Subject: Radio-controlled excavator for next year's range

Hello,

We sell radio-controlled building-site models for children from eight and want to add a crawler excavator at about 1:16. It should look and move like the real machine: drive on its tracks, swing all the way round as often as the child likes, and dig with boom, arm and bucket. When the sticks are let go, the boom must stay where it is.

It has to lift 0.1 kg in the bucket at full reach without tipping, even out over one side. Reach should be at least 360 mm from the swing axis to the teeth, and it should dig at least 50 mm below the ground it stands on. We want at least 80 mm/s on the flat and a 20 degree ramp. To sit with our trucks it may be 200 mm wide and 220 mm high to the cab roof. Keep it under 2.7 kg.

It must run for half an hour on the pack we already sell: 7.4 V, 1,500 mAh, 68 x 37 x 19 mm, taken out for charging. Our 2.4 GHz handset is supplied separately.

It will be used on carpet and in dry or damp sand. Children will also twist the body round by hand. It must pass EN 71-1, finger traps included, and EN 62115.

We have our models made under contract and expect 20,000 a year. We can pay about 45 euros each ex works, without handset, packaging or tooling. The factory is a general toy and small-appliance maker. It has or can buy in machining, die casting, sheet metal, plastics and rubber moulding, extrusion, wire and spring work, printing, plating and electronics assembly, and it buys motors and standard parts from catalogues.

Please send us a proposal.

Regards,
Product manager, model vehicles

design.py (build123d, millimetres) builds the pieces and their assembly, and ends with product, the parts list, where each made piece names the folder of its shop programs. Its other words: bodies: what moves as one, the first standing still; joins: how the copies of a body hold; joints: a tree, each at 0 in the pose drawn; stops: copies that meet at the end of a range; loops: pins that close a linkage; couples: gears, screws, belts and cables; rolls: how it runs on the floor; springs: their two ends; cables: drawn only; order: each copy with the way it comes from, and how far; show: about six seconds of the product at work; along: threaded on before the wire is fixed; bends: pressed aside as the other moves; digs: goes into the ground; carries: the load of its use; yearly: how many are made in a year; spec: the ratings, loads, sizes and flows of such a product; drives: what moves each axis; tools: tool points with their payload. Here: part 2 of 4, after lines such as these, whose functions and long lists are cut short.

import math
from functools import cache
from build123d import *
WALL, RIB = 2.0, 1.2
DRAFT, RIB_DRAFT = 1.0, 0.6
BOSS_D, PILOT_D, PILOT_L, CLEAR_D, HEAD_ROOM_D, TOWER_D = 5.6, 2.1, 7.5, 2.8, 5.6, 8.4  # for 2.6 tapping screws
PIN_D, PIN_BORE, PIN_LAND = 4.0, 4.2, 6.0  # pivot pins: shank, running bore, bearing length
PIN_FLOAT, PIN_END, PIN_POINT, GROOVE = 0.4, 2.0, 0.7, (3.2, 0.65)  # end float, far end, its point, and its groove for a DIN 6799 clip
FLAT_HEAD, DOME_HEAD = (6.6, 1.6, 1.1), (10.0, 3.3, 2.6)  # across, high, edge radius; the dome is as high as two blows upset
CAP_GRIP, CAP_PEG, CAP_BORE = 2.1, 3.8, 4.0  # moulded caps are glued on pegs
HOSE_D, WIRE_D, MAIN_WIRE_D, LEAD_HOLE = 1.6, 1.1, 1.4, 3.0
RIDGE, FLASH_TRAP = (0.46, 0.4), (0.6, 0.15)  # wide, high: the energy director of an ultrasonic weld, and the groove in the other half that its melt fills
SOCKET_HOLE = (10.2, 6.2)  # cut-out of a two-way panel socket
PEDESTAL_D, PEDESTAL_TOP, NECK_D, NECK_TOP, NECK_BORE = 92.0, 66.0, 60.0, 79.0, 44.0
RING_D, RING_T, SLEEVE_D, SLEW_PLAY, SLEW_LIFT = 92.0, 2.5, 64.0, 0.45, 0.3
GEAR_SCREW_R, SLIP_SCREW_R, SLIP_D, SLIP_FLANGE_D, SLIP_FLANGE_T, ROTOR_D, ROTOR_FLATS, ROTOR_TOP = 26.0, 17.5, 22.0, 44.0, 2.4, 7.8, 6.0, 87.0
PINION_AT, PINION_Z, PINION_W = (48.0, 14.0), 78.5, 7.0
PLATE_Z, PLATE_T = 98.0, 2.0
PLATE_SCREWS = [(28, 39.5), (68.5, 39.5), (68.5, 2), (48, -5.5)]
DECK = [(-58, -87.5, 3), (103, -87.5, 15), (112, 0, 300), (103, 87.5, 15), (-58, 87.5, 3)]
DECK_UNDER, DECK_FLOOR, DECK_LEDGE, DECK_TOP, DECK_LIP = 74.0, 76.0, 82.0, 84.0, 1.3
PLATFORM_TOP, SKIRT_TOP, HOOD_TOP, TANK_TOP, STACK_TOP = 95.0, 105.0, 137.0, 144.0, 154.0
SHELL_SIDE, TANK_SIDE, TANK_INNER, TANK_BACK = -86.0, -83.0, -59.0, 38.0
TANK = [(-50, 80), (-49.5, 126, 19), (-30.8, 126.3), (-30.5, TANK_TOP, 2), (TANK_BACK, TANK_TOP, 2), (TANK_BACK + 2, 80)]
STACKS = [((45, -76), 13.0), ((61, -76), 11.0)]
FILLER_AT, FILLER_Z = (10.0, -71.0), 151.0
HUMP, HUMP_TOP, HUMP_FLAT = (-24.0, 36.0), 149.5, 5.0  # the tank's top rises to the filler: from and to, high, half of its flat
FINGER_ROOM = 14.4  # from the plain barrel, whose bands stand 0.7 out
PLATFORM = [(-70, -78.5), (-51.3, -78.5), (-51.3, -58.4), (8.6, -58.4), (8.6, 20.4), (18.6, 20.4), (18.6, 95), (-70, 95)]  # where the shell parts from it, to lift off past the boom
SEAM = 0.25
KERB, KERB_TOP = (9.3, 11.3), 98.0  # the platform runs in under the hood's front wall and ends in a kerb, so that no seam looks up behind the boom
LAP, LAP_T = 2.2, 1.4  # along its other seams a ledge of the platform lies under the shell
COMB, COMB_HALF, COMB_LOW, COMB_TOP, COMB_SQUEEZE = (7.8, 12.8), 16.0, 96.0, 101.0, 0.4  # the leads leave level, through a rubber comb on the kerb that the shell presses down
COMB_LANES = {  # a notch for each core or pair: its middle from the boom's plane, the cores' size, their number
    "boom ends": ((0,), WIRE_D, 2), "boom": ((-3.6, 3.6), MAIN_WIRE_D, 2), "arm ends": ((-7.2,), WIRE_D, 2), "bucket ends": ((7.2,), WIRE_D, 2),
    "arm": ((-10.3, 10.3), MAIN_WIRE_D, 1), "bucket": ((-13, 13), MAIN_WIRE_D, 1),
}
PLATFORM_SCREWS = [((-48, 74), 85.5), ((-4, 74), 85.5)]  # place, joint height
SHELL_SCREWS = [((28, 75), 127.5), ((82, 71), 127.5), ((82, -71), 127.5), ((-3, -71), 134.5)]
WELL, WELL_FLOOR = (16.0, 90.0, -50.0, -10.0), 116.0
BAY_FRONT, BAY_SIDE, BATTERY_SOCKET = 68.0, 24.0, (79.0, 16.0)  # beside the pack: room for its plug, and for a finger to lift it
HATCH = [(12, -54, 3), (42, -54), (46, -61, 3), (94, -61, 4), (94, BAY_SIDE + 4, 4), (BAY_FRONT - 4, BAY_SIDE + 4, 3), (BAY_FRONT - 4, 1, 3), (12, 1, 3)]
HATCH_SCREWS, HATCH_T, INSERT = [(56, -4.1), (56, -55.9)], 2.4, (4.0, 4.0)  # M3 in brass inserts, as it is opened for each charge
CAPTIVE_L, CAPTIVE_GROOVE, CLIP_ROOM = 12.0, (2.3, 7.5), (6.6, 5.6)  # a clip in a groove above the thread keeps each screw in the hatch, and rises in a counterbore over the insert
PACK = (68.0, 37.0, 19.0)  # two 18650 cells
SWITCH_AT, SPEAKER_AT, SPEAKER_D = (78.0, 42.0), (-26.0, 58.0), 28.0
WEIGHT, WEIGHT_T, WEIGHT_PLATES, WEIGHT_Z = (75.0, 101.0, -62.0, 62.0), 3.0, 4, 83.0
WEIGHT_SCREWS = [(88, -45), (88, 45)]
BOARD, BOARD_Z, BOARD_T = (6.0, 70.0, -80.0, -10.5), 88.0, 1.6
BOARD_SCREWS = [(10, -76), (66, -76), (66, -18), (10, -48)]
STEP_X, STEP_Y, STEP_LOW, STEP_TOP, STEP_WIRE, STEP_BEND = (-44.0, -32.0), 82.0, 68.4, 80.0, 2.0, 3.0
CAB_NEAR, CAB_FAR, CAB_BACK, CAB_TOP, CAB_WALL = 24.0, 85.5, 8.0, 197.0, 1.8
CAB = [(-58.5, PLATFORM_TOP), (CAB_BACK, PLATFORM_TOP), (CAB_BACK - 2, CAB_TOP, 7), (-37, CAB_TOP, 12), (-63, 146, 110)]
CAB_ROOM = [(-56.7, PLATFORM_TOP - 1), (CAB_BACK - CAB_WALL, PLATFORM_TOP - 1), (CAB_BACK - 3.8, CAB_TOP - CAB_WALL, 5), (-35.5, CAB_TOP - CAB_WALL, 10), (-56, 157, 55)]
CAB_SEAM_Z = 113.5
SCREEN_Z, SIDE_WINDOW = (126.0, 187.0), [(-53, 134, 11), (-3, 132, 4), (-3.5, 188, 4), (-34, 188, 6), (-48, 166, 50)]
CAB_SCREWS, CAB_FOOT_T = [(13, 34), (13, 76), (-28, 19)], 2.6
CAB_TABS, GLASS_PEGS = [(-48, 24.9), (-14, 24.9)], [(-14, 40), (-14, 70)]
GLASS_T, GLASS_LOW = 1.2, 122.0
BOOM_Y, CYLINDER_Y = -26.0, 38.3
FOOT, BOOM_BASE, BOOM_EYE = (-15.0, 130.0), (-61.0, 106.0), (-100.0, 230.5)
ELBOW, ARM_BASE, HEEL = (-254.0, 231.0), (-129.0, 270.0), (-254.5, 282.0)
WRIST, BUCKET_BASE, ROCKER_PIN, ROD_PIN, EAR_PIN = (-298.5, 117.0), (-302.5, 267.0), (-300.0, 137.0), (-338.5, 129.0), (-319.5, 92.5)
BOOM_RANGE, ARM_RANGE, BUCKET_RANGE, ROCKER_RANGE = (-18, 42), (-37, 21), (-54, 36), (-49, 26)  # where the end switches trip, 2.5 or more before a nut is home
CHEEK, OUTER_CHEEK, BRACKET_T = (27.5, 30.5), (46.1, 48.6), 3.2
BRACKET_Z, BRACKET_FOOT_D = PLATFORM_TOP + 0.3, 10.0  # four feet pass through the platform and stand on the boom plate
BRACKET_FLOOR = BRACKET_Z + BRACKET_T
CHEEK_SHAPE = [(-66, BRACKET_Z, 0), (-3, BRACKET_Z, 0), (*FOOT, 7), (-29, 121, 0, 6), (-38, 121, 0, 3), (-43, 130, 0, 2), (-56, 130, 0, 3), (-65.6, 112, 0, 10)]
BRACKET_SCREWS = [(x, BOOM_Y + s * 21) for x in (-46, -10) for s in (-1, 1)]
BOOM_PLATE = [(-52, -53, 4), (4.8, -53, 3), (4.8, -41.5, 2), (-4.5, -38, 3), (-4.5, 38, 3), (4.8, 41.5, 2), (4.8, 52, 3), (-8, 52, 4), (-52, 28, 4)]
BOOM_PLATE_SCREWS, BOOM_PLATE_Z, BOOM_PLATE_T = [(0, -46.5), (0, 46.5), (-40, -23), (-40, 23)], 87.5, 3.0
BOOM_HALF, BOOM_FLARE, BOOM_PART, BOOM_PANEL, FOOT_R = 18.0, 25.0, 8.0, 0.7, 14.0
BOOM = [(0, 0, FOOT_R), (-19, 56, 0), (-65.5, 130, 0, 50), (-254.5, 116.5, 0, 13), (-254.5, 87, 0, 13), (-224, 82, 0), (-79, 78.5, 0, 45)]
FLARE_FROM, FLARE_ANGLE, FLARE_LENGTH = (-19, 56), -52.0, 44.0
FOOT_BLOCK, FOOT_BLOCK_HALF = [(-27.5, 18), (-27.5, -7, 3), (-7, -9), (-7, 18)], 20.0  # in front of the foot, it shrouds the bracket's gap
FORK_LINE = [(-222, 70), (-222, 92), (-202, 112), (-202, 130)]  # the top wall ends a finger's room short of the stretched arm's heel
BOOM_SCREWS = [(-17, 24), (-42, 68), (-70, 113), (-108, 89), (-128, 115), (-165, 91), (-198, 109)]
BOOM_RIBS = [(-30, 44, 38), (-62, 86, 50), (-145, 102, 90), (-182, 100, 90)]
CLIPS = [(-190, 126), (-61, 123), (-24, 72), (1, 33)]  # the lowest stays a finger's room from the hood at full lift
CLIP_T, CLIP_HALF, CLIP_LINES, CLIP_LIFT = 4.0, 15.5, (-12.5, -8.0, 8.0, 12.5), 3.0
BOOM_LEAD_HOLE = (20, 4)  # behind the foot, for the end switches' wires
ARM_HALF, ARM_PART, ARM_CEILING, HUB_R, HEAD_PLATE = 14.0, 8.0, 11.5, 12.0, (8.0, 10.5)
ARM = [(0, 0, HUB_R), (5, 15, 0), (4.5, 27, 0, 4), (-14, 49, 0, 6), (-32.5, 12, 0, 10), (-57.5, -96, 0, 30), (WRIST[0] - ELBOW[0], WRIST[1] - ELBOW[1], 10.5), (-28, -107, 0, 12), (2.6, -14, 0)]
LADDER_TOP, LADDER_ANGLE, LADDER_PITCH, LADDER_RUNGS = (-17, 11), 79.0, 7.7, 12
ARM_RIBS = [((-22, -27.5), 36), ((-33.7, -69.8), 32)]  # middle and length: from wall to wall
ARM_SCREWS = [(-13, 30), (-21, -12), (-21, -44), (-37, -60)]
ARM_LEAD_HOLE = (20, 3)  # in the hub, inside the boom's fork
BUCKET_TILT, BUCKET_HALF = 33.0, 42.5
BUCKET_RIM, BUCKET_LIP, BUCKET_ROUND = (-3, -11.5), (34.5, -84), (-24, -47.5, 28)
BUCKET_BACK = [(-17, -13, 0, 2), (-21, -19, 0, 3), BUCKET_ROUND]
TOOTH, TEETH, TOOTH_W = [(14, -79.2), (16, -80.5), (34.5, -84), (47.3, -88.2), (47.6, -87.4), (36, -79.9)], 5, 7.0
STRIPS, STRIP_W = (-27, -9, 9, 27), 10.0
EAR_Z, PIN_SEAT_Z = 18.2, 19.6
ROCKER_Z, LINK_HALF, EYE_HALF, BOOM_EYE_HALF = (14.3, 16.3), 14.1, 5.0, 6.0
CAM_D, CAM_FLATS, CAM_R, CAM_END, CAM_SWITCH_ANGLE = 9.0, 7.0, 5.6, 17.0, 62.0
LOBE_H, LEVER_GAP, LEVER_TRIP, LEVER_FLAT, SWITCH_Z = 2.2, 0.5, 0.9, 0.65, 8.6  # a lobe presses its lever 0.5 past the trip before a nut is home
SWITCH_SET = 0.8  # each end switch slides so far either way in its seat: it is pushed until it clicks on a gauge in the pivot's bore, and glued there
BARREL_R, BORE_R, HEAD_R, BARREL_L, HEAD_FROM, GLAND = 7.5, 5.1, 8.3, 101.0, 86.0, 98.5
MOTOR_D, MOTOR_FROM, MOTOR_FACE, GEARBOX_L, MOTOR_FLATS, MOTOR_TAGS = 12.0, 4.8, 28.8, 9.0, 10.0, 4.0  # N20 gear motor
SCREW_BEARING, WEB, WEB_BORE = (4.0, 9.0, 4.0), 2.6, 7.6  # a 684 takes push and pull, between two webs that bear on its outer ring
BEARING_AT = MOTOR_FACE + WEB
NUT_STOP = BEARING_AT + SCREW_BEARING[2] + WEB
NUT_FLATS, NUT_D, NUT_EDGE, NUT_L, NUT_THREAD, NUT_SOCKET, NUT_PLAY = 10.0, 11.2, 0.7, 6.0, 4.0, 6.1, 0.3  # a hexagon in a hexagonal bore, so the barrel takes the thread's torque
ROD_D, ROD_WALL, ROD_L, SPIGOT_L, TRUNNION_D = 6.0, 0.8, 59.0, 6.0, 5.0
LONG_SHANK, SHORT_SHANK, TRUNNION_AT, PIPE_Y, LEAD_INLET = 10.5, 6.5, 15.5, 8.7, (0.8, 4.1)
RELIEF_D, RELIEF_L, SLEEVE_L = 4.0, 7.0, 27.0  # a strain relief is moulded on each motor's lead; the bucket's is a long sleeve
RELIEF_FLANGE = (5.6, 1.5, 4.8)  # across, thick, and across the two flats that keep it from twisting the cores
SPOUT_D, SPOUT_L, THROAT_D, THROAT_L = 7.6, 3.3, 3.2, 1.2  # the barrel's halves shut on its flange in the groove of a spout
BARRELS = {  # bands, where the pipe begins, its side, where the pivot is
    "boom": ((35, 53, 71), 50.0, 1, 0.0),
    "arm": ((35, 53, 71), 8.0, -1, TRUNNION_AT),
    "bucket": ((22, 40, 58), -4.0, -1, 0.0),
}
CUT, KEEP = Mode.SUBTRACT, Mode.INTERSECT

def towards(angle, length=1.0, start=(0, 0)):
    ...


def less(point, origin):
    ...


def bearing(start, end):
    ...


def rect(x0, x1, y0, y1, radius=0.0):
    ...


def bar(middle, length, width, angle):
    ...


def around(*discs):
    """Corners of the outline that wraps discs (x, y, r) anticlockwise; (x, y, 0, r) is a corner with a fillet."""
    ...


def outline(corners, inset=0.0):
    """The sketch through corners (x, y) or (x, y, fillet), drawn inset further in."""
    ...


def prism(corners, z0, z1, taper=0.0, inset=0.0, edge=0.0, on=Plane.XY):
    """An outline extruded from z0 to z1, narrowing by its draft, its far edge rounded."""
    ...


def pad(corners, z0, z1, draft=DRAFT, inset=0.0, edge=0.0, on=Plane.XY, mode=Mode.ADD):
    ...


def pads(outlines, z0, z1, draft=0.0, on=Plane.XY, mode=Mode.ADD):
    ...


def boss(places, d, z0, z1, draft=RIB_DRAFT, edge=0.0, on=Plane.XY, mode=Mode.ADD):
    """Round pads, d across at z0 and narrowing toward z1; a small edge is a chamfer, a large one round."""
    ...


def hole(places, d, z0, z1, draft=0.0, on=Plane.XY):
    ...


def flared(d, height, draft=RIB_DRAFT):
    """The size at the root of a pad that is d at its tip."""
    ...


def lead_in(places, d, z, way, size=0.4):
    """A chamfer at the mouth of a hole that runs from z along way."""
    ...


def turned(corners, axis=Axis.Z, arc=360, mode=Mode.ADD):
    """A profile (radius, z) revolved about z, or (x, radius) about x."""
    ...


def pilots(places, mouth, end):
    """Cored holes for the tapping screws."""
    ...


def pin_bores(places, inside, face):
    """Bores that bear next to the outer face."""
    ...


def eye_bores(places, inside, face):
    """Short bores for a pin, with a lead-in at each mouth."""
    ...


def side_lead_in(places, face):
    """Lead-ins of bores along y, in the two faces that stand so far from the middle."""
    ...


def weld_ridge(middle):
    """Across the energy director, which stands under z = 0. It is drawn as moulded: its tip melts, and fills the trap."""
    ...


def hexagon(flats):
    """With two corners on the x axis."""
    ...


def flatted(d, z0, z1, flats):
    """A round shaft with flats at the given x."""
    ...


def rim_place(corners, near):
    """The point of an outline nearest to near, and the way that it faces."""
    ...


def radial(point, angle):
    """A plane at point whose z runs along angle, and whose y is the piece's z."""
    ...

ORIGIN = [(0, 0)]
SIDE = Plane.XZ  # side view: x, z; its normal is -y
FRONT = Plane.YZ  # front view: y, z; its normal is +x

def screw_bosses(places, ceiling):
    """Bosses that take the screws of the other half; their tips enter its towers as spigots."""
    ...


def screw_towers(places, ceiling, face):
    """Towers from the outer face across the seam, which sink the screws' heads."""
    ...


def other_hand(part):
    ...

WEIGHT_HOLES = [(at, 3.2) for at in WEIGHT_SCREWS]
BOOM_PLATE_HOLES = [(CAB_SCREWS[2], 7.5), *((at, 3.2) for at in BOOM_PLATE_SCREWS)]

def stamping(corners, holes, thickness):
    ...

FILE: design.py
def make_boom_plate():
    """Bridges the slew gear, so that both cheeks of the foot bracket stand on the bearing; tapped M3."""
    return stamping(BOOM_PLATE, BOOM_PLATE_HOLES + [(at, 3.0) for at in BRACKET_SCREWS], BOOM_PLATE_T)


def make_counterweight():
    """One of the plates that keep the model from tipping with a full bucket out over the side."""
    return stamping(rect(*WEIGHT, 4), WEIGHT_HOLES, WEIGHT_T)


def make_control_board():
    return stamping(rect(*BOARD, 2), [(at, CLEAR_D) for at in BOARD_SCREWS], BOARD_T)


# ---------------------------------------------------------------- upper body
def posts(places, top):
    """Posts on the deck's floor that take a screw from above, cored from below."""
    boss(places, flared(BOSS_D + 0.4, top - DECK_FLOOR, DRAFT), DECK_FLOOR - 0.1, top, DRAFT)
    pilots(places, top, top - PILOT_L)
    hole(places, 3.2, DECK_UNDER, top - PILOT_L - 1.5, DRAFT)


def make_deck():
    ring_top, wall_top = PEDESTAL_TOP + RING_T, BOOM_PLATE_Z - 2
    with BuildPart() as deck:
        pad(DECK, DECK_TOP, DECK_UNDER, 2, edge=2.4)
        pad(DECK, DECK_TOP, DECK_LEDGE, 0, inset=DECK_LIP, mode=CUT)
        pad(DECK, DECK_LEDGE, DECK_FLOOR, 2, inset=2.8, mode=CUT)
        # slew bearing: two rings on the thrust face, one under the gear
        turned([(44.2, ring_top), (46, ring_top), (46.3, DECK_UNDER), (44, DECK_UNDER)])
        boss(ORIGIN, SLEEVE_D + 4.2, DECK_UNDER, ring_top)
        turned([(35.9, DECK_FLOOR), (38.1, DECK_FLOOR), (38, NECK_TOP - SLEW_LIFT), (36, NECK_TOP - SLEW_LIFT)])
        pads([bar(towards(a + 7.5, 39.2), 12, RIB + 0.3, a + 7.5) for a in range(0, 360, 15)], DECK_UNDER, ring_top, RIB_DRAFT)
        turned([(43.9, DECK_FLOOR), (46.3, DECK_FLOOR), (46.2, wall_top), (44, wall_top)])  # carries the boom plate's posts
        hole([PINION_AT], 25.4, wall_top, DECK_FLOOR, RIB_DRAFT)
        hole(ORIGIN, SLEEVE_D + 0.3, ring_top, DECK_FLOOR, RIB_DRAFT)
        lead_in(ORIGIN, SLEEVE_D + 0.3, ring_top, 1)
        pads([bar(towards(a, SLEEVE_D / 2 + 1), 4, 4.25, a) for a in (0, 180)], ring_top, ring_top + 2.7, mode=CUT)
        pads([bar((8.5, -60), 129, RIB + 0.1, 0), bar((73, 0), 171, RIB + 0.1, 90), bar((38, 64), 70, RIB + 0.1, 0)], DECK_FLOOR - 0.1, DECK_FLOOR + 4, RIB_DRAFT)
        pads([rect(math.sqrt(45.2**2 - y * y), 73, y - 0.75, y + 0.75) for y in (-30, -5.5, 39.5)], DECK_FLOOR - 0.1, DECK_FLOOR + 7.5, RIB_DRAFT)
        pads([bar((0, s * 65.2), 40, RIB + 0.1, 90) for s in (-1, 1)], DECK_FLOOR - 0.1, DECK_FLOOR + 5.5, RIB_DRAFT)
        boss(BOOM_PLATE_SCREWS, BOSS_D + 1, DECK_FLOOR - 0.1, BOOM_PLATE_Z, DRAFT)
        pilots(BOOM_PLATE_SCREWS, BOOM_PLATE_Z, DECK_FLOOR + 1)
        posts(PLATE_SCREWS, PLATE_Z)
        posts(BOARD_SCREWS, BOARD_Z)
        boss(WEIGHT_SCREWS, 7, DECK_FLOOR, WEIGHT_Z)
        pads([bar(at, 22, RIB + 0.2, a) for at in WEIGHT_SCREWS for a in (0, 90)], DECK_FLOOR, WEIGHT_Z, RIB_DRAFT)
        hole(WEIGHT_SCREWS, 2.3, WEIGHT_Z, DECK_UNDER + 0.9)
        for at, top in PLATFORM_SCREWS + SHELL_SCREWS:
            boss([at], flared(TOWER_D + 0.4, top - DECK_FLOOR, DRAFT), DECK_FLOOR - 0.1, top + 1, DRAFT)
            hole([at], flared(HEAD_ROOM_D, top - 2 - DECK_UNDER, DRAFT), DECK_UNDER, top - 2, DRAFT)
            hole([at], CLEAR_D, top - 2, top)
            hole([at], BOSS_D + 0.2, top, top + 1)
        # speaker seat and grille
        boss([SPEAKER_AT], SPEAKER_D + 2.8, DECK_FLOOR, DECK_FLOOR + 2.8)
        hole([SPEAKER_AT], SPEAKER_D + 0.3, DECK_FLOOR + 2.8, DECK_FLOOR)
        pads([bar((SPEAKER_AT[0] + 4 * k, SPEAKER_AT[1]), 20 - 3 * abs(k), 1.6, 90) for k in range(-2, 3)], DECK_UNDER, DECK_FLOOR, mode=CUT)
        pads([rect(x - 2.5, x + 2.5, STEP_Y - 2.5, STEP_Y + 3.7, 0.8) for x in STEP_X], DECK_FLOOR - 0.1, STEP_TOP + 1.4, RIB_DRAFT)
        hole([(x, STEP_Y) for x in STEP_X], STEP_WIRE + 0.2, DECK_UNDER, STEP_TOP)
    return deck.part


def lifted_barrel():
    """A plane at the near boom cylinder's base pin, whose z runs along the barrel with the boom fully raised."""
    eye = towards(bearing(FOOT, BOOM_EYE) - BOOM_RANGE[1], math.dist(FOOT, BOOM_EYE), FOOT)
    x, z = less(eye, BOOM_BASE)
    return Plane((BOOM_BASE[0], BOOM_Y - CYLINDER_Y, BOOM_BASE[1]), x_dir=(-z, 0, x), z_dir=(x, 0, z))


def shell_form(t):
    """The body's outer form (t = 0), or the room inside a wall t."""
    low, edge, plan = DECK_LEDGE - (1 if t else 0), (0.6 if t else 2.0), DECK_LIP + 0.15 + t
    hood_plan = [(41, SHELL_SIDE - 2), (125, SHELL_SIDE - 2), (125, 95), (19, 95), (19, 20), (9, 20), (9, TANK_SIDE + 1), (41, TANK_SIDE + 1)]
    with BuildPart() as hood:
        pad(DECK, low, HOOD_TOP - t, 1.2, inset=plan, edge=edge)
        pad(hood_plan, low, HOOD_TOP + 5, inset=t, mode=KEEP)
        for side in (-1, 1):  # the counterweight leans in toward its top
            lean = Plane((100.5, side * 72, 112), x_dir=(-side * 0.1, 1, 0), z_dir=(1, side * 0.1, 0.33))
            split(bisect_by=lean.offset(-t), keep=Keep.BOTTOM)
    with BuildPart() as hollow:
        boss(ORIGIN, 2 * (BARREL_R + FINGER_ROOM + t), -20, 60, 0, on=lifted_barrel())
        split(bisect_by=Plane.XY.offset(SKIRT_TOP - t))
    with BuildPart() as hump:
        (x, y), foot, eaves = FILLER_AT, TANK_TOP - 8, TANK_TOP - 0.4
        pad([(HUMP[0], foot), (HUMP[1], foot), (HUMP[1], eaves), (x + HUMP_FLAT, HUMP_TOP), (x - HUMP_FLAT, HUMP_TOP), (HUMP[0], eaves)], 50, 90, 0, inset=t, on=SIDE)
        pad([(y + u, z) for u, z in ((-10.5, foot), (10.5, foot), (10.5, eaves), (HUMP_FLAT, HUMP_TOP + 1), (-HUMP_FLAT, HUMP_TOP + 1), (-10.5, eaves))], -60, 60, 0, inset=t, on=FRONT, mode=KEEP)
    with BuildPart() as tank:
        pad([(x, z if z > 80 else 70, *r) for x, z, *r in TANK], 50, 90, 0, inset=t, on=SIDE)
        pad(rect(-60, 60, TANK_SIDE - 0.5, TANK_INNER), low, TANK_TOP + 1, inset=t, mode=KEEP)
        add(hollow.part, mode=CUT)
        add(hump.part)
    with BuildPart() as skirt:
        pad(DECK, low, SKIRT_TOP - t, 1.2, inset=plan)
        pad([(-70, -95), (45, -95), (45, -70), (-50.8, -70), (-50.8, -79), (-70, -79)], low, SKIRT_TOP + 1, inset=t, mode=KEEP)
    with BuildPart() as door:
        pad([(16, 90), (50, 90), (50, 127), (21.5, 127), (16.6, 120)], 70, 90, 0, inset=t, on=SIDE)
        pad(DECK, low, HOOD_TOP, 1.2, inset=plan + 0.6, mode=KEEP)
    with BuildPart() as form:
        pad(DECK, low, PLATFORM_TOP - t, 1.2, inset=plan)
        add([hood.part, tank.part, skirt.part, door.part])
        (x, y), d = STACKS[0]
        pad(rect(TANK_BACK - 8, x + t, y - d / 2 + 1.5, y + d / 2 - 1.5), HOOD_TOP - 16, TANK_TOP - 2.5 - t, inset=t)  # joins the first stack to the tank
        for at, d in STACKS:
            boss([at], d + 1.6 - 2 * t, HOOD_TOP - 17, STACK_TOP - t, 1.5, edge=d / 2 - 1.5 - t)
    return form.part


def platform_gap():
    """What the shell leaves open for the platform."""
    return prism(PLATFORM, COMB_TOP + 1, DECK_LEDGE - 2, RIB_DRAFT, inset=-0.2)


def kerb_gap():
    """What the hood's front wall leaves open for the kerb and the comb."""
    (front, near), (_, far) = PLATFORM[3:5]
    with BuildPart() as gap:
        pad(rect(front - 1, KERB[1] + 1.2, near - 0.4, far + 1), DECK_LEDGE - 2, KERB_TOP + SEAM, RIB_DRAFT)
        pad(rect(front - 1, KERB[1] + 0.8, BOOM_Y - COMB_HALF, BOOM_Y + COMB_HALF), KERB_TOP, COMB_TOP, 3)
    return gap.part


PLATFORM_OUTLINE = PLATFORM[:3] + [(KERB[1] + 0.8, y) for _, y in PLATFORM[3:5]] + PLATFORM[5:]  # it reaches back under the hood's front wall
LAP_TOP = PLATFORM_TOP - WALL - SEAM


def platform_plan():
    return prism(PLATFORM_OUTLINE, DECK_LEDGE - 2, PLATFORM_TOP + 1, RIB_DRAFT, inset=SEAM)


def lap_plan():
    """The two strips of the platform's ledge, from the deck up."""
    (_, near), (_, far), low = *PLATFORM[3:5], DECK_LEDGE - 2
    with BuildPart() as strips:
        pad(PLATFORM_OUTLINE, low, LAP_TOP, RIB_DRAFT, inset=-LAP)
        pad(DECK, low, LAP_TOP, RIB_DRAFT, inset=DECK_LIP + WALL + 1.3, mode=KEEP)
        pad(PLATFORM_OUTLINE, low, LAP_TOP, RIB_DRAFT, inset=LAP_T + SEAM, mode=CUT)
        pad(rect(0, 40, near + LAP_T, far - LAP), LAP_TOP, low, RIB_DRAFT, mode=CUT)
    return strips.part


def make_platform():
    """The low front of the body, under boom and cab."""
    under, plate, plan = PLATFORM_TOP - WALL, BOOM_PLATE_Z + BOOM_PLATE_T, DECK_LIP + 0.15
    with BuildPart() as lip:  # in front of the boom's foot
        pad([(BOOM_Y + y, z) for y, z in ((-26.5, 94), (26.5, 94), (24, 104), (8, 105), (4, 102), (-4, 102), (-9, 106), (-22, 106.5))], -60, -50, 0, on=FRONT)
        pad(rect(-56.2, -53.8, -60, 10), under, 110, mode=KEEP)
    with BuildPart() as ledge:
        add(lap_plan())
        split(bisect_by=Plane.XY.offset(LAP_TOP - LAP_T))
    with BuildPart() as step:  # joins the ledge to the floor
        add(ledge.part.moved(Pos(0, 0, 2 * SEAM)))
        add(platform_plan(), mode=KEEP)
    with BuildPart() as platform:
        pad(DECK, DECK_LEDGE, PLATFORM_TOP, 1.2, inset=plan)
        add(platform_plan(), mode=KEEP)
        add(lip.part)
        pad(DECK, DECK_LEDGE - 1, under, 1.2, inset=plan + WALL, mode=CUT)
        split(bisect_by=Plane.XY.offset(DECK_LEDGE + SEAM))  # its wall stands clear of the deck's ledge
        add([*ledge.solids(), *step.solids()])
        pad(rect(*KERB, PLATFORM[3][1] + 0.6, PLATFORM[4][1]), PLATFORM_TOP, KERB_TOP, 0)
        pads([bar((-6.5, 23), 40, RIB, 90), *(bar((-28, BOOM_Y + s * 21), 22, RIB, 0) for s in (-1, 1))], under + 0.1, plate, RIB_DRAFT)
        hole(BRACKET_SCREWS, BRACKET_FOOT_D + 0.8, PLATFORM_TOP, under, RIB_DRAFT)
        screw_bosses([at for at, _ in PLATFORM_SCREWS], under)
        boss(CAB_SCREWS, BOSS_D + 0.2, under + 0.1, under - 5.5)
        pilots(CAB_SCREWS, PLATFORM_TOP, under - 5.5)
        pads([bar(at, 6.3, 2, 0) for at in CAB_TABS], under, PLATFORM_TOP, mode=CUT)
        pads([bar((0, s * (ROTOR_FLATS / 2 + 0.7)), 6, 1.5, 0) for s in (-1, 1)], under + 0.1, ROTOR_TOP - 3, RIB_DRAFT)  # a springy fork drives the slip ring
    return platform.part


def make_lead_comb():
    """y from the boom's plane. It straddles the kerb; the shell's wall shuts its notches and squeezes it on the cores, so a tug stops short of the plugs."""
    top = COMB_TOP + COMB_SQUEEZE
    with BuildPart() as comb:
        pad(rect(*COMB, -COMB_HALF, COMB_HALF), COMB_LOW, top)
        pad(rect(*KERB, -COMB_HALF - 1, COMB_HALF + 1), COMB_LOW, KERB_TOP, 0, mode=CUT)
        for lanes, d, cores in COMB_LANES.values():
            pads([rect(y - cores * d / 2, y + cores * d / 2, COMB_TOP - d, top + 1, 0.45 * d) for y in lanes], COMB[0] - 1, COMB[1] + 1, on=FRONT, mode=CUT)
    return comb.part


def well_outline():
    x0, x1, y0, y1 = WELL
    return [(x0, y0, 2), (x1, y0, 2), (x1, BAY_SIDE, 2), (BAY_FRONT, BAY_SIDE, 2), (BAY_FRONT, y1, 3), (x0, y1, 2)]


def make_body_shell():
    x0, x1, y0, y1 = WELL
    insert_top = HOOD_TOP - CLIP_ROOM[1]
    with BuildPart() as shell:
        add(shell_form(0))
        pad(rect(50, 60, -77.4, -74.6), HOOD_TOP - 1, STACK_TOP - 6, 2)  # strap between the stacks
        add([shell_form(WALL), platform_gap(), kerb_gap()], mode=CUT)
        # doors and panels of the near side
        for corners in (rect(23, 34, 106, 118, 1), [(46, 104, 1), (88, 104, 1), (83, 133, 2), (46, 133, 1)]):
            add(panel_line(corners), mode=CUT)
        add(panel_line([(42, 85), (90, 85), (90, 101), (42, 101)]), mode=CUT)
        # battery well
        pad(well_outline(), HOOD_TOP - 1, WELL_FLOOR - WALL, inset=-WALL)
        pad(well_outline(), HOOD_TOP, WELL_FLOOR, mode=CUT)
        pads([rect(x0 + PACK[0] + 1, x1 + 1, y, y + 1.4) for y in (y0 + 8, y1 - 9.4)], WELL_FLOOR, WELL_FLOOR + 10, RIB_DRAFT)
        pad(bar(BATTERY_SOCKET, *SOCKET_HOLE, 0), WELL_FLOOR, WELL_FLOOR - WALL, 0, mode=CUT)
        boss(HATCH_SCREWS, CLIP_ROOM[0] + 3.4, HOOD_TOP - 1, insert_top - 1.5)
        boss(HATCH_SCREWS, 2 * INSERT[0] + 0.6, insert_top - 1.5, insert_top - INSERT[1] - 1)
        hole(HATCH_SCREWS, CLIP_ROOM[0], HOOD_TOP, insert_top, RIB_DRAFT)
        hole(HATCH_SCREWS, INSERT[0], insert_top, insert_top - INSERT[1] - 1)
        pad(bar(SWITCH_AT, 19.2, 13, 0), HOOD_TOP, HOOD_TOP - WALL, 0, mode=CUT)  # cut-out of a 21 x 15 snap-in rocker switch
        at, top = SHELL_SCREWS[-1]
        boss([at], flared(BOSS_D, PILOT_L), top + PILOT_L, TANK_TOP + 2, 0)  # this boss reaches on up into the hump
        for at, top in SHELL_SCREWS:
            screw_bosses([at], top + PILOT_L)
        hole([at], PILOT_D - 0.08, top + PILOT_L, TANK_TOP + 1, RIB_DRAFT)
        boss([FILLER_AT], CAP_PEG, FILLER_Z - 1.6, FILLER_Z + 2.8, 0, edge=0.4)
    return shell.part


def panel_line(corners):
    """A groove round a door of the near side."""
    with BuildPart() as line:
        pad(corners, 80, 90, 0, on=SIDE)
        pad(corners, 80, 90, 0, inset=0.9, on=SIDE, mode=CUT)
        pad(DECK, DECK_LEDGE, HOOD_TOP, 1.2, inset=DECK_LIP + 0.65, mode=CUT)
    return line.part


def make_battery_hatch():
    with BuildPart() as hatch:
        pad(HATCH, 0, HATCH_T, 10, edge=0.8)
        pad(well_outline(), 0, -1.5, 10, inset=0.2)
        pad(well_outline(), -1.5, 0.4, 0, inset=1.8, mode=CUT)
        pads([rect(x, x + 2.4, -44, -16, 1) for x in range(26, 84, 5)], HATCH_T, HATCH_T - 0.6, mode=CUT)  # louvres
        hole(HATCH_SCREWS, 3.4, 0, HATCH_T)
    return hatch.part


def make_filler_cap():
    with BuildPart() as cap:
        boss(ORIGIN, 9, 0, 5.5, 3, edge=2.4)
        hole(ORIGIN, CAP_BORE, 0, 3)
        lead_in(ORIGIN, CAP_BORE, 0, 1, 0.3)
    return cap.part


def make_cab_step():
    x0, x1 = STEP_X
    with BuildPart() as step:
        with BuildLine() as path:
            FilletPolyline((x0, 0, STEP_TOP), (x0, 0, STEP_LOW), (x1, 0, STEP_LOW), (x1, 0, STEP_TOP), radius=STEP_BEND)
        with BuildSketch(Plane((x0, 0, STEP_TOP))):
            Circle(STEP_WIRE / 2)
        sweep(path=path.line)
    return step.part


def cab_form(profile, inset, side_inset, low):
    with BuildPart() as form:
        pad(profile, -CAB_NEAR + 1, -CAB_FAR - 1, 0, inset=inset, on=SIDE)
        pad(rect(-80, 30, CAB_NEAR, CAB_FAR), PLATFORM_TOP - 1, CAB_TOP + 1, inset=side_inset, mode=KEEP)
        if not side_inset:
            fillet([e for f in form.faces().sort_by(Axis.Y)[:: len(form.faces()) - 1] for e in f.edges() if e.center().Z > low + 1], 1.6)
        split(bisect_by=Plane.XY.offset(low))
    return form.part


def cab_windows():
    """Windscreen, side window, door window and rear window, each widening outward."""
    return [
        prism(rect(CAB_NEAR + 6, CAB_FAR - 5.5, *SCREEN_Z, 1.5), -90, -36, DRAFT, inset=-0.45, on=FRONT),
        prism(SIDE_WINDOW, 20 - CAB_NEAR, -CAB_NEAR - 5, DRAFT, inset=-0.35, on=SIDE),
        prism(SIDE_WINDOW, -20 - CAB_FAR, -CAB_FAR + 5, DRAFT, inset=-0.35, on=SIDE),
        prism(rect(CAB_NEAR + 9, CAB_FAR - 9, 140, 184, 4), CAB_BACK + 30, CAB_BACK - 5, DRAFT, inset=-0.5, on=FRONT),
    ]


def make_cab():
    with BuildPart() as seam:  # across the front panel
        pad(rect(CAB_NEAR + 2.5, CAB_FAR - 2.5, CAB_SEAM_Z - 0.5, CAB_SEAM_Z + 0.5), -70, -50, 0, on=FRONT)
        pad(CAB, -CAB_NEAR, -CAB_FAR, 0, inset=0.5, on=SIDE, mode=CUT)
    with BuildPart() as cab:
        add(cab_form(CAB, 0, 0, PLATFORM_TOP))
        feet = [around((x, y, 4), (CAB_BACK - 1, y + 4, 0), (CAB_BACK - 1, y - 4, 0)) for x, y in CAB_SCREWS[:2]]
        feet += [around((x, y, 4), (x + 4, CAB_NEAR + 1, 0), (x - 4, CAB_NEAR + 1, 0)) for x, y in CAB_SCREWS[2:]]
        pads(feet, PLATFORM_TOP, PLATFORM_TOP + CAB_FOOT_T)
        add(cab_form(CAB_ROOM, 0, CAB_WALL, PLATFORM_TOP - 0.5), mode=CUT)
        hole(CAB_SCREWS, CLEAR_D, PLATFORM_TOP, PLATFORM_TOP + CAB_FOOT_T)
        pads([bar(at, 6, 1.6, 0) for at in CAB_TABS], PLATFORM_TOP + 0.1, PLATFORM_TOP - 1.9)
        add(cab_windows(), mode=CUT)
        add(seam.part, mode=CUT)
        boss(GLASS_PEGS, 3, CAB_TOP - CAB_WALL, CAB_TOP - CAB_WALL - 2.8, 0, edge=0.4)
    return cab.part


def make_glazing():
    with BuildPart() as glass:
        add(cab_form(CAB_ROOM, 0.1, CAB_WALL + 0.1, GLASS_LOW))
        add(cab_form(CAB_ROOM, 0.1 + GLASS_T, CAB_WALL + 0.1 + GLASS_T, GLASS_LOW - 1), mode=CUT)
        hole(GLASS_PEGS, 3.25, CAB_TOP, CAB_TOP - 4)
    return glass.part

def make_foot_bracket():
    """y from the boom's plane."""
    floor, switch_low = BRACKET_FLOOR, FOOT[1] - FOOT_R - LEVER_GAP - 10.5
    feet, plate = [(x, y - BOOM_Y) for x, y in BRACKET_SCREWS], BOOM_PLATE_Z + BOOM_PLATE_T
    with BuildPart() as cheeks:
        pads([rect(-70, 5, s * CHEEK[0], s * CHEEK[1]) for s in (-1, 1)], BRACKET_Z, FOOT[1] + 8, RIB_DRAFT)
        pad(around(*CHEEK_SHAPE), -40, 40, 0, on=SIDE, mode=KEEP)
    with BuildPart() as lugs:
        pads([rect(-70, -45, s * OUTER_CHEEK[0], s * OUTER_CHEEK[1]) for s in (-1, 1)], BRACKET_Z, 120, RIB_DRAFT)
        pad([(-66, BRACKET_Z), (-51.9, BRACKET_Z), (-52.3, 116, 3), (-65.6, 116, 7)], -50, 50, 0, on=SIDE, mode=KEEP)
    with BuildPart() as bracket:
        wing, back = OUTER_CHEEK[1] - 0.5, -52.1
        half = [(-2, CHEEK[1] - 0.5), (back, CHEEK[1] - 0.5), (back, wing), (-65.5, wing), (-65.5, CHEEK[0] + 1), (-53.4, CHEEK[0] + 1)]
        pad(half + [(x, -y) for x, y in half[::-1]], BRACKET_Z, floor, RIB_DRAFT)
        boss(feet, BRACKET_FOOT_D, BRACKET_Z, plate, edge=0.4)
        add([cheeks.part, lugs.part])
        pads([rect(-53, -50.6, s * 5, s * (CHEEK[0] + 1)) for s in (-1, 1)], floor, 124, RIB_DRAFT)
        hole(feet, 3.5, plate, floor, RIB_DRAFT)
        # pockets for the boom's two end switches
        x = FOOT[0] - 5
        pads([bar((x + end * 6.4, s * SWITCH_Z), 3.8, 9.4, 0) for end in (-1, 1) for s in (-1, 1)], floor, switch_low + 4.5, RIB_DRAFT)
        for s in (-1, 1):
            pad(bar((x, s * SWITCH_Z), 13.05, 6.05, 0), switch_low + 4.5, switch_low - SWITCH_SET, RIB_DRAFT, mode=CUT)
            pad(bar((x, s * SWITCH_Z), 11.6, 5, 0), switch_low - SWITCH_SET, BRACKET_Z, RIB_DRAFT, mode=CUT)
        hole([FOOT, BOOM_BASE], PIN_BORE, -50, 50, on=SIDE)
        side_lead_in([FOOT], CHEEK[1] - 0.3)
        side_lead_in([BOOM_BASE], OUTER_CHEEK[1] - 0.1)
    return bracket.part


# ---------------------------------------------------------------- boom and arm
def lobe(radius, switch_angle, travel, z0, z1, nose=3.0):
    """A cam on a hub: after that travel its flank trips the end switch, and its crest is still to come."""
    centre, trip = radius + LOBE_H - nose, radius + LEVER_GAP + LEVER_TRIP
    lag = math.degrees(math.acos((centre**2 + trip**2 - nose**2) / (2 * centre * trip)) + math.atan(LEVER_FLAT / trip))
    boss([towards(switch_angle - travel - math.copysign(lag, travel), centre)], 2 * nose, z0, z1)


def switch_seat(pivot, radius, angle, ceiling):
    """Two rails between which a microswitch slides toward the hub at pivot, and ribs under it."""
    def ribs(offsets, width):
        return [bar(towards(angle - 90, 5 + offset, towards(angle, radius + LEVER_GAP + 8.2, pivot)), 6.4, width, angle) for offset in offsets]

    pads(ribs((-7.1, 7.1), RIB + 0.1), ceiling + 0.1, SWITCH_Z - 1, RIB_DRAFT)
    if ceiling > SWITCH_Z + 2.9:
        pads(ribs((-3, 3), RIB + 0.3), ceiling + 0.1, SWITCH_Z + 2.9, RIB_DRAFT)


def boom_side(depth):
    """All that lies depth or more under the boom's side, which flares toward the foot."""
    kink = depth * (BOOM_FLARE - BOOM_HALF) / FLARE_LENGTH / 2
    across = radial(FLARE_FROM, FLARE_ANGLE - 90)
    return prism([(-300, -5), (120, -5), (120, BOOM_FLARE - depth), (FLARE_LENGTH + kink, BOOM_FLARE - depth), (kink, BOOM_HALF - depth), (-300, BOOM_HALF - depth)], -300, 300, on=across)


def boom_ceiling(at):
    """How far the inside of the boom's wall stands from the seam, over a screw."""
    run = (Vector(*at) - Vector(*FLARE_FROM)).dot(Vector(*towards(FLARE_ANGLE))) + TOWER_D / 2
    return round(BOOM_HALF - BOOM_PANEL - WALL + max(run, 0) / FLARE_LENGTH * (BOOM_FLARE - BOOM_HALF), 1)


def boom_fork_gap():
    return prism(FORK_LINE + [(-270, 130), (-270, 70)], -2, BOOM_HALF - BOOM_PANEL - WALL, DRAFT)


def boom_half(near):
    shape, depth = around(*BOOM), BOOM_PANEL + WALL
    ceiling = BOOM_HALF - depth
    elbow, eye, lug = less(ELBOW, FOOT), less(BOOM_EYE, FOOT), less(ARM_BASE, FOOT)
    with BuildPart() as panel:
        pad(shape, BOOM_PART, BOOM_FLARE + 1, 0, inset=2.6)
        pad(rect(-270, -218, 60, 140), 0, 30, 0, mode=CUT)
        add(boom_side(BOOM_PANEL), mode=CUT)
    with BuildPart() as room:
        pad(shape, 0, BOOM_FLARE, inset=WALL - 0.2)
        add(boom_side(depth), mode=KEEP)
        pads([bar((x, y), 70, RIB + 0.3, a) for x, y, a in BOOM_RIBS], BOOM_FLARE, 9, RIB_DRAFT, mode=CUT)
        pad(FOOT_BLOCK, 0, FOOT_BLOCK_HALF - WALL, inset=WALL - 0.2)
    with BuildPart() as half:
        pad(shape, BOOM_PART, BOOM_FLARE + 1)
        pad(shape, BOOM_PART, 0, RIB_DRAFT)
        add(boom_side(0), mode=KEEP)
        add(panel.part, mode=CUT)
        pad(FOOT_BLOCK, BOOM_PART, FOOT_BLOCK_HALF)
        pad(FOOT_BLOCK, BOOM_PART, 0, RIB_DRAFT)
        pad(around((*lug, 4.5), (-122, 130, 0, 8), (-131, 123.5, 0), (-97, 126, 0), (-105, 131, 0, 8)), BOOM_PART, BOOM_PART + 3, 0)
        pad(rect(-225, -219, 83, 118), BOOM_HALF - 0.1, BOOM_HALF + 0.9, 20)  # collar
        pad([(-227.5, 87), (-227.5, 115), (-251, 113.5, 10), (-251, 90, 10)], BOOM_HALF, BOOM_HALF + 1, 20)  # fork plate
        boss([eye], 16, BOOM_HALF - 1, CYLINDER_Y - BOOM_EYE_HALF - 0.2, 10, edge=0.6)
        pad(rect(-206, -194, 79.5, 83, 1), BOOM_PART, 4, 2)  # lifting lug
        pad(rect(-206, -194, 79.5, 83, 1), BOOM_PART, 10, 2)
        for z in (3, 13):
            lobe(FOOT_R, -90, -BOOM_RANGE[near], BOOM_PART, z)
        add(room.part, mode=CUT)
        add(boom_fork_gap(), mode=CUT)
        hole([eye], 11.5, ceiling, CYLINDER_Y - 9.5, 10)
        boss(ORIGIN, 8.4, BOOM_FLARE - 1, 0)
        boss(ORIGIN, 8.4, BOOM_FLARE - 1, CHEEK[0] + 0.1, edge=0.8)
        boss([elbow], 12, ceiling, ARM_HALF + 0.2, 45)
        eye_bores([elbow], ARM_HALF + 0.2, BOOM_HALF + 1)
        eye_bores([eye], CYLINDER_Y - 9.5, CYLINDER_Y - BOOM_EYE_HALF - 0.2)
        hole([lug], TRUNNION_D + 0.2, -1, 40)
        pin_bores(ORIGIN, 0, CHEEK[0] + 0.1)
        for at in BOOM_SCREWS:
            if near:
                screw_bosses([at], boom_ceiling(at))
            else:
                screw_towers([at], boom_ceiling(at), boom_ceiling(at) + depth + 1)
        switch_seat(elbow, HUB_R, 0, ceiling)
        pads([bar(at, 9, CLIP_T + 0.2, angle) for at, angle in (rim_place(shape, near_to) for near_to in CLIPS)], -1, 2.05, mode=CUT)
        hole(ORIGIN, LEAD_HOLE + 0.4, -4, 2, on=radial(*rim_place(shape, BOOM_LEAD_HOLE)))
    return half.part


def make_boom_left():
    return boom_half(True)


def make_boom_right():
    return other_hand(boom_half(False))


def make_hose_clip():
    """x across the boom, y up from its back; the foot is trapped in the seam."""
    half = [(0, -3.9), (4, -3.9), (4, -2.2), (2, -2.2), (2, 0.1), (CLIP_HALF, 0.1), (CLIP_HALF, 5.6, 2), (5, 5.6, 2), (4, 2.6), (0, 2.6)]
    with BuildPart() as clip:
        for side in (-1, 1):
            pad(half[1:-1] + [(-x, *rest) for x, *rest in half[-2:0:-1]], 0, side * CLIP_T / 2, 0)
        hole([(x, CLIP_LIFT) for x in CLIP_LINES], MAIN_WIRE_D, -CLIP_T / 2, CLIP_T / 2)
        for side in (-1, 1):  # the lines are pushed in from above, and sit tight
            pads([bar((x, CLIP_LIFT + 2), 4, 1.1, 90) for x in CLIP_LINES], 0, side * CLIP_T / 2, mode=CUT)
    return clip.part


def arm_half(near):
    shape = around(*ARM)
    heel, base, wrist, rocker = (less(p, ELBOW) for p in (HEEL, BUCKET_BASE, WRIST, ROCKER_PIN))
    with BuildPart() as ladder:
        pads([bar(towards(LADDER_ANGLE, -LADDER_PITCH * (k + 0.5), LADDER_TOP), LADDER_PITCH - 1.7, 70, LADDER_ANGLE) for k in range(LADDER_RUNGS)], ARM_HALF - 0.9, ARM_HALF)
        pad(bar(towards(LADDER_ANGLE, 21, LADDER_TOP), 40, 70, LADDER_ANGLE), ARM_HALF - 0.5, ARM_HALF, 0)
        pad(shape, 0, ARM_HALF, 0, inset=2.8, mode=KEEP)
        hole(ORIGIN, 17, 0, ARM_HALF)
    with BuildPart() as half:
        pad(shape, ARM_PART, ARM_HALF, edge=1)
        pad(shape, ARM_PART, 0, RIB_DRAFT)
        add(ladder.part, mode=CUT)
        pad(around((*heel, 6.5), (-26, 53, 0, 90), (*base, 7), (-46, 14, 0, 60), (-34.5, -4, 0), (2, 20, 0), (4.3, 26, 0)), *HEAD_PLATE, 0)
        for end in ((-18, 40), (-32, 4)):  # stiffeners from the bucket cylinder's pin
            pad(bar(((base[0] + end[0]) / 2, (base[1] + end[1]) / 2), math.dist(base, end), 2.2, bearing(base, end)), HEAD_PLATE[1], HEAD_PLATE[1] + 0.9, 15)
        boss([heel, base], 10.5, HEAD_PLATE[1], HEAD_PLATE[1] + 1)
        boss([heel], 8, HEAD_PLATE[0], EYE_HALF + 0.2, edge=0.7)
        boss([wrist], 7.5, ARM_HALF, ROCKER_Z[1] + 0.1, edge=0.5)
        for z in (3, 12.5):
            lobe(HUB_R, 0, ARM_RANGE[near], ARM_PART, z)
        pad(shape, 0, ARM_CEILING, inset=WALL - 0.1, mode=CUT)
        boss([(0, 0), wrist], 8.2, ARM_CEILING + 0.1, 0)
        pads([bar(at, length, RIB + 0.1, LADDER_ANGLE - 90) for at, length in ARM_RIBS], ARM_CEILING + 0.1, 7, RIB_DRAFT)
        eye_bores([heel], EYE_HALF + 0.2, HEAD_PLATE[1] + 1)
        eye_bores([base], HEAD_PLATE[0], HEAD_PLATE[1] + 1)
        pin_bores(ORIGIN, 0, ARM_HALF)
        pin_bores([wrist], 0, ROCKER_Z[1] + 0.1)
        hole([rocker], CAM_D + 0.25, 0, 20)
        if near:
            screw_bosses(ARM_SCREWS, ARM_CEILING)
        else:
            screw_towers(ARM_SCREWS, ARM_CEILING, ARM_HALF)
        switch_seat(rocker, CAM_R, CAM_SWITCH_ANGLE, ARM_CEILING)
        hole(ORIGIN, LEAD_HOLE, -3, 2, on=radial(*rim_place(shape, ARM_LEAD_HOLE)))
    return half.part


def make_arm_left():
    return arm_half(True)


def make_arm_right():
    return other_hand(arm_half(False))


def make_pin_cap():
    """On the arm cylinder's trunnions, shaped like the heads of the steel pins."""
    d, h, edge = DOME_HEAD
    with BuildPart() as cap:
        turned([(0, 0), (d / 2, 0), (d / 2 - 0.06, h, edge), (0, h)])
        hole(ORIGIN, CAP_BORE, 0, CAP_GRIP)
        lead_in(ORIGIN, CAP_BORE, 0, 1, 0.3)
    return cap.part


# ---------------------------------------------------------------- bucket and linkage
EAR_AT = towards(bearing(WRIST, EAR_PIN) - BUCKET_TILT, math.dist(WRIST, EAR_PIN))


def ear_outline():
    return around((0, 0, 6), (-18, -8, 0, 16), (*EAR_AT, 6), (-39, -26, 0), (-22, -21, 0), (-10, -13, 0), (*BUCKET_RIM, 0))


def make_bucket():
    mouth = bearing(BUCKET_RIM, BUCKET_LIP)
    shape = around((*BUCKET_RIM, 0), *BUCKET_BACK, (*BUCKET_LIP, 0))
    x, y, r = BUCKET_ROUND

    def between_sides(inset):
        return prism(rect(-100, 20, inset - BUCKET_HALF, BUCKET_HALF - inset), 40, -60, RIB_DRAFT, on=FRONT)

    with BuildPart() as room:
        pad(around((BUCKET_RIM[0] + 8, BUCKET_RIM[1] + 0.86, 0), *BUCKET_BACK, (BUCKET_LIP[0] + 8, BUCKET_LIP[1] - 1.1, 0)), -50, 50, 0, inset=WALL)
        add(between_sides(WALL + 0.5), mode=KEEP)
    with BuildPart() as band:  # side cutters along the mouth
        pad(shape, -50, 50, 0)
        pad(bar(BUCKET_RIM, 200, 26, mouth), -50, 50, 0, mode=KEEP)
        add(between_sides(-0.2), mode=KEEP)
    with BuildPart() as ears:
        pad(ear_outline(), -25, 25, 0)
        add([prism([(u, side * EAR_Z + w) for u, w in ((8, -1.4), (8, 1.4), (0, 1.5), (-42, 1.05), (-42, -1.05), (0, -1.5))], -20, 40, on=SIDE) for side in (-1, 1)], mode=KEEP)
    with BuildPart() as strips:  # wear strips round the heel
        add([prism(around((x, y, r + 1.2), (8, -79.9, 0)), z - STRIP_W / 2, z + STRIP_W / 2) for z in STRIPS])
        pad([(-60, y + 16), (20, y + 18), (20, -90), (-60, -90)], -50, 50, 0, mode=KEEP)
    with BuildPart() as bucket:
        pad(shape, -50, 50, 0)
        add(between_sides(0.6), mode=KEEP)
        add([band.part, ears.part, *strips.solids()])
        add(room.part, mode=CUT)
        pitch = (2 * BUCKET_HALF - TOOTH_W - 3) / (TEETH - 1)
        add([tooth_at((k - (TEETH - 1) / 2) * pitch) for k in range(TEETH)])
        for side in (-1, 1):
            boss([(0, 0), EAR_AT], 9, side * EAR_Z, side * PIN_SEAT_Z + side * 0.2, 0)
            lead_in([(0, 0), EAR_AT], PIN_BORE, side * (PIN_SEAT_Z + 0.2), -side)
        hole([(0, 0), EAR_AT], PIN_BORE, -25, 25)
    return bucket.part


def tooth_at(z):
    with BuildPart() as tooth:
        pad(TOOTH, z - TOOTH_W, z + TOOTH_W, 0)
        pad([(u, z + w * TOOTH_W / 2) for u, w in ((10, -1.1), (34.5, -1), (50, -0.6), (50, 0.6), (34.5, 1), (10, 1.1))], 70, 100, 0, on=SIDE, mode=KEEP)
    return tooth.part


def rocker(near):
    tip = less(ROD_PIN, ROCKER_PIN)
    inner, outer = ROCKER_Z
    seat = PIN_SEAT_Z + 0.2
    top = [(0, 0, 6), (-21, 10.5, 0, 40), (*tip, 6)]
    with BuildPart() as plate:
        pad(around(*top, (-21, -35, 0, 3), (-14.5, -35, 0, 3), (-10.5, -24, 0)), inner, outer, 0)
        notch = [towards(bearing(ROCKER_PIN, WRIST) - ROCKER_RANGE[1] - past, math.dist(ROCKER_PIN, WRIST)) for past in (-12, 5)]
        pad(around(*((*at, 4.3) for at in notch)), inner, outer, 0, mode=CUT)  # passes the bucket's pin until the end switch has tripped
        pad(around(*top, (-26, -17.5, 0, 2), (-15, -10.5, 0, 14), (-3.5, -8.5, 0, 3)), outer, outer + 1.8, 10, inset=0.3)
        boss([(0, 0), tip], 9.6, outer, seat, 3)
        if near:
            boss([(0, 0), tip], 9.2, seat, seat + 1.2, 10)
            hole([(0, 0), tip], 7.2, seat, seat + 1.2)
        add(flatted(CAM_D + 0.06, inner, CAM_END, [s * (CAM_FLATS / 2 + 0.03) for s in (-1, 1)]), mode=CUT)
        eye_bores(ORIGIN, CAM_END, seat)
        eye_bores([tip], inner, seat)
    return plate.part


def make_rocker_left():
    return rocker(True)


def make_rocker_right():
    return other_hand(rocker(False))


def make_rocker_cam():
    """The rockers' common axle inside the arm, with a lobe for each end switch."""
    with BuildPart() as cam:
        for side, end in zip((-1, 1), ROCKER_RANGE):
            boss(ORIGIN, CAM_D + 1.2, 0, side * (ARM_CEILING - 0.2))
            lobe(CAM_R + 0.1, CAM_SWITCH_ANGLE, end, 0, side * (ARM_CEILING - 0.2), nose=2.2)
            boss(ORIGIN, CAM_D, side * (ARM_CEILING - 0.2), side * ROCKER_Z[0], 0)
            add(flatted(CAM_D, side * ROCKER_Z[0], side * CAM_END, [s * CAM_FLATS / 2 for s in (-1, 1)]))
            hole(ORIGIN, flared(PIN_BORE, CAM_END), side * CAM_END, 0, RIB_DRAFT)
            lead_in(ORIGIN, flared(PIN_BORE, CAM_END), side * CAM_END, -side, 0.3)
    return cam.part


def make_bucket_link():
    """x from the rod's pin to the bucket's, y across."""
    length, fork, hub = math.dist(ROD_PIN, EAR_PIN), EYE_HALF + 0.2, ROCKER_Z[1] + 0.3
    half = [(-6, fork), (-6, LINK_HALF), (length - 4.5, LINK_HALF), (length - 4.5, hub), (length + 6, hub)]
    plan = half + [(x, -y) for x, y in half[::-1]] + [(8, -fork), (8, fork)]
    with BuildPart() as link:
        for side in (-1, 1):
            pad(plan, 0, side * 6, RIB_DRAFT)
            pad([(4.5, 7.8), (10.5, 7.8), (10.5, -7.8), (4.5, -7.8), (4.5, -11.3), (length - 4.6, -11.3), (length - 4.6, 11.3), (4.5, 11.3)], side * 6, side * 1, mode=CUT)
        pad(around((0, 0, 5), (length, 0, 4.8)), -20, 20, 0, on=SIDE, mode=KEEP)
        pad(rect(13, length - 8, -1.3, 1.3, 1.2), -1, 1, 0, mode=CUT)
        hole([(0, 0), (length, 0)], PIN_BORE, -20, 20, on=SIDE)
        side_lead_in(ORIGIN, LINK_HALF)
        side_lead_in([(length, 0)], hub)
    return link.part


BASE_MIDDLE = (CHEEK[0] + OUTER_CHEEK[1]) / 2
PINS = {  # head, half the width of the joint, places: x, z and, off the boom's plane, y
    "link": (FLAT_HEAD, PIN_SEAT_Z + 0.2, (WRIST, EAR_PIN)),
    "rocker": (FLAT_HEAD, PIN_SEAT_Z + 0.2, (ROCKER_PIN, ROD_PIN)),
    "foot": (FLAT_HEAD, CHEEK[1] - 0.3, (FOOT,)),
    "base": (DOME_HEAD, OUTER_CHEEK[1] - BASE_MIDDLE, [(*BOOM_BASE, s * BASE_MIDDLE) for s in (-1, 1)]),
    "eye": (DOME_HEAD, CYLINDER_Y + BOOM_EYE_HALF, (BOOM_EYE,)),
    "elbow": (DOME_HEAD, BOOM_HALF + 1, (ELBOW,)),
    "head": (DOME_HEAD, HEAD_PLATE[1] + 1, (HEEL, BUCKET_BASE)),
}


def pin_grip(kind):
    return 2 * PINS[kind][1] + PIN_FLOAT


def headed_pin(kind):
    """Goes in from the near side; an E-clip holds it on the far side."""
    (d, h, edge), grip = PINS[kind][0], pin_grip(kind)
    end = -grip - PIN_END
    with BuildPart() as pin:
        turned([(0, h), (d / 2, h, edge), (d / 2, 0), (PIN_D / 2, 0), (PIN_D / 2, end + PIN_POINT), (PIN_D / 2 - PIN_POINT, end), (0, end)])
        turned(rect(GROOVE[0] / 2, PIN_D, -grip - GROOVE[1], -grip), mode=CUT)
    return pin.part


def make_link_pin():
    return headed_pin("link")


def make_rocker_pin():
    return headed_pin("rocker")


def make_foot_pin():
    return headed_pin("foot")


def make_base_pin():
    return headed_pin("base")


def make_eye_pin():
    return headed_pin("eye")


def make_elbow_pin():
    return headed_pin("elbow")


def make_head_pin():
    return headed_pin("head")


# ---------------------------------------------------------------- cylinders
def barrel_tail(kind):
    """Its outer and its inner face."""
    return (1.3, 2.7) if BARRELS[kind][3] else (-6.0, -4.0)


def spout_place(kind):
    """At the inner face of the strain relief's flange; x runs out along the lead."""
    if kind == "boom":
        return Location((LEAD_INLET[0], BORE_R + THROAT_L, 0), (0, 0, 90))
    return Location((barrel_tail(kind)[1] - THROAT_L, -LEAD_INLET[1], 0), (0, 0, 180))


def on_spout(kind, corners):
    """A profile (x, radius) revolved about the lead."""
    return Solid.revolve(outline(corners), 360, Axis.X).moved(spout_place(kind))


def barrel_mouths(kind):
    """The ways out of a barrel: one for the rod, and one for the motor's lead, with the groove for its strain relief."""
    back, groove, wide, end = -THROAT_L - 0.5, RELIEF_FLANGE[0] / 2 + 0.05, RELIEF_FLANGE[1] + 0.05, SPOUT_L + 3
    lead = [(back, 0), (back, THROAT_D / 2), (-0.05, THROAT_D / 2), (0, groove), (wide - 0.05, groove), (wide, RELIEF_D / 2), (end, RELIEF_D / 2), (end, 0)]
    flats = Solid.make_box(20, 20, RELIEF_FLANGE[2] + 0.1, Plane((-10, -10, -RELIEF_FLANGE[2] / 2 - 0.05))).moved(spout_place(kind))
    return [Solid.make_cylinder(ROD_D / 2 + 0.125, BARREL_L - GLAND + 4, FRONT.offset(GLAND - 1)), (on_spout(kind, lead) & flats).solid()]


def barrel_half(kind, near):
    bands, pipe_from, side, pivot = BARRELS[kind]
    (tail, room_from), lean = barrel_tail(kind), 0.08
    outside = [(tail, 0), (tail + lean, BARREL_R, 1.5 if pivot else 4.5)]
    for x in bands:
        outside += [(x - 1, BARREL_R), (x - 0.7, BARREL_R + 0.7), (x + 0.7, BARREL_R + 0.7), (x + 1, BARREL_R)]
    outside += [(HEAD_FROM - 3, BARREL_R), (HEAD_FROM, HEAD_R), (92, HEAD_R), (92.3, HEAD_R - 0.5), (93.2, HEAD_R - 0.5), (93.5, HEAD_R), (BARREL_L - 3 * lean, HEAD_R, 0.8), (BARREL_L, 0)]
    motor_r, race_r, race_end = MOTOR_D / 2 + 0.1, SCREW_BEARING[1] / 2 + 0.04, BEARING_AT + SCREW_BEARING[2]
    rooms = [(room_from, MOTOR_FROM, BORE_R), (MOTOR_FROM - 0.2, MOTOR_FACE, motor_r), (BEARING_AT, race_end, race_r)]
    seams = [(s * (motor_r + BARREL_R) / 2, MOTOR_FROM + 1, GLAND - 3.5) for s in (-1, 1)]
    pegs = [(GLAND + 0.8, s * 6.8) for s in (-1, 1)] + [(bands[0] if pipe_from < bands[0] else pipe_from + 1, side * (PIPE_Y + 0.1))]
    with BuildPart() as nut_way:
        pad(hexagon(NUT_FLATS + NUT_PLAY), NUT_STOP - 1, GLAND + 1, 0, on=FRONT)
        pad(rect(NUT_STOP - lean, GLAND + lean, -(NUT_D + 1.5 * NUT_PLAY) / 2, (NUT_D + 1.5 * NUT_PLAY) / 2), 0, BARREL_R, mode=KEEP)
    with BuildPart() as half:
        turned(outside, Axis.X)
        add(on_spout(kind, [(-4 - lean, 0), (-4, SPOUT_D / 2), (SPOUT_L - lean, SPOUT_D / 2, 0.5), (SPOUT_L, 0)]))
        boss([(side * PIPE_Y, 0)], 3.4, pipe_from, 91, 0, edge=1, on=FRONT)  # pipe to the gland
        boss([(side * PIPE_Y, 0)], 4.6, 87, 90, 0, edge=0.5, on=FRONT)
        for x in bands:
            if x > pipe_from:
                boss([(side * PIPE_Y, 0)], 4.6, x - 0.6, x + 0.6, 0, on=FRONT)
        if kind == "boom":  # port block for the hoses
            pad(rect(pipe_from - 4, pipe_from + 4, BARREL_R - 2, 12.5, 1.5), 0, 4.2, 2, edge=0.8)
        boss([(s * 5.7, 0) for s in (-1, 1)], 2.4, BARREL_L - 1, BARREL_L + 1.6, 0, edge=0.4, on=FRONT)  # gland bolts
        boss([towards(a, HEAD_R - 0.7) for a in (55, 125)], 2.4, 94, BARREL_L - 0.3, 0, on=FRONT)
        split(bisect_by=Plane.XY)
        for x0, x1, r in rooms:
            turned([(x0 - lean, 0), (x0, r), (x1, r), (x1 + lean, 0)], Axis.X, mode=CUT)
        add(nut_way.part, mode=CUT)
        hole(ORIGIN, WEB_BORE, MOTOR_FACE - 1, NUT_STOP + 1, on=FRONT)
        pad(rect(MOTOR_FROM + 1, MOTOR_FACE - GEARBOX_L - 1, -3.5, 3.5), motor_r + 0.1, MOTOR_FLATS / 2 + 0.08, 0)  # bears on the motor's flat
        if pivot:
            boss([(pivot, 0)], 7.5, motor_r + 0.1, BOOM_PART - 0.2)
            boss([(pivot, 0)], TRUNNION_D, BOOM_PART - 0.2, BOOM_PART + 3.2, 0)
            boss([(pivot, 0)], CAP_PEG, BOOM_PART + 3.2, BOOM_PART + 3.2 + CAP_GRIP, 0, edge=0.4)
        else:
            boss(ORIGIN, 6.4, BARREL_R - 1.5, 0)
            boss(ORIGIN, 7, BARREL_R - 2, BARREL_R + 0.15)
            hole(ORIGIN, flared(PIN_BORE, 8), 8, 0, RIB_DRAFT)
            lead_in(ORIGIN, flared(PIN_BORE, 8), BARREL_R + 0.15, -1)
        add(barrel_mouths(kind), mode=CUT)
        if near:
            boss(pegs, 1.25, 0.1, -1.3, 0, edge=0.2)
            add([prism(weld_ridge(y), x0, x1, on=FRONT) for y, x0, x1 in seams])
        else:
            hole(pegs, 1.45, 0, 1.5)
            pads([rect(x0 - 0.2, x1 + 0.2, y - FLASH_TRAP[0] / 2, y + FLASH_TRAP[0] / 2) for y, x0, x1 in seams], 0, FLASH_TRAP[1], mode=CUT)
    return half.part


def make_boom_barrel_left():
    return barrel_half("boom", True)


def make_boom_barrel_right():
    return other_hand(barrel_half("boom", False))
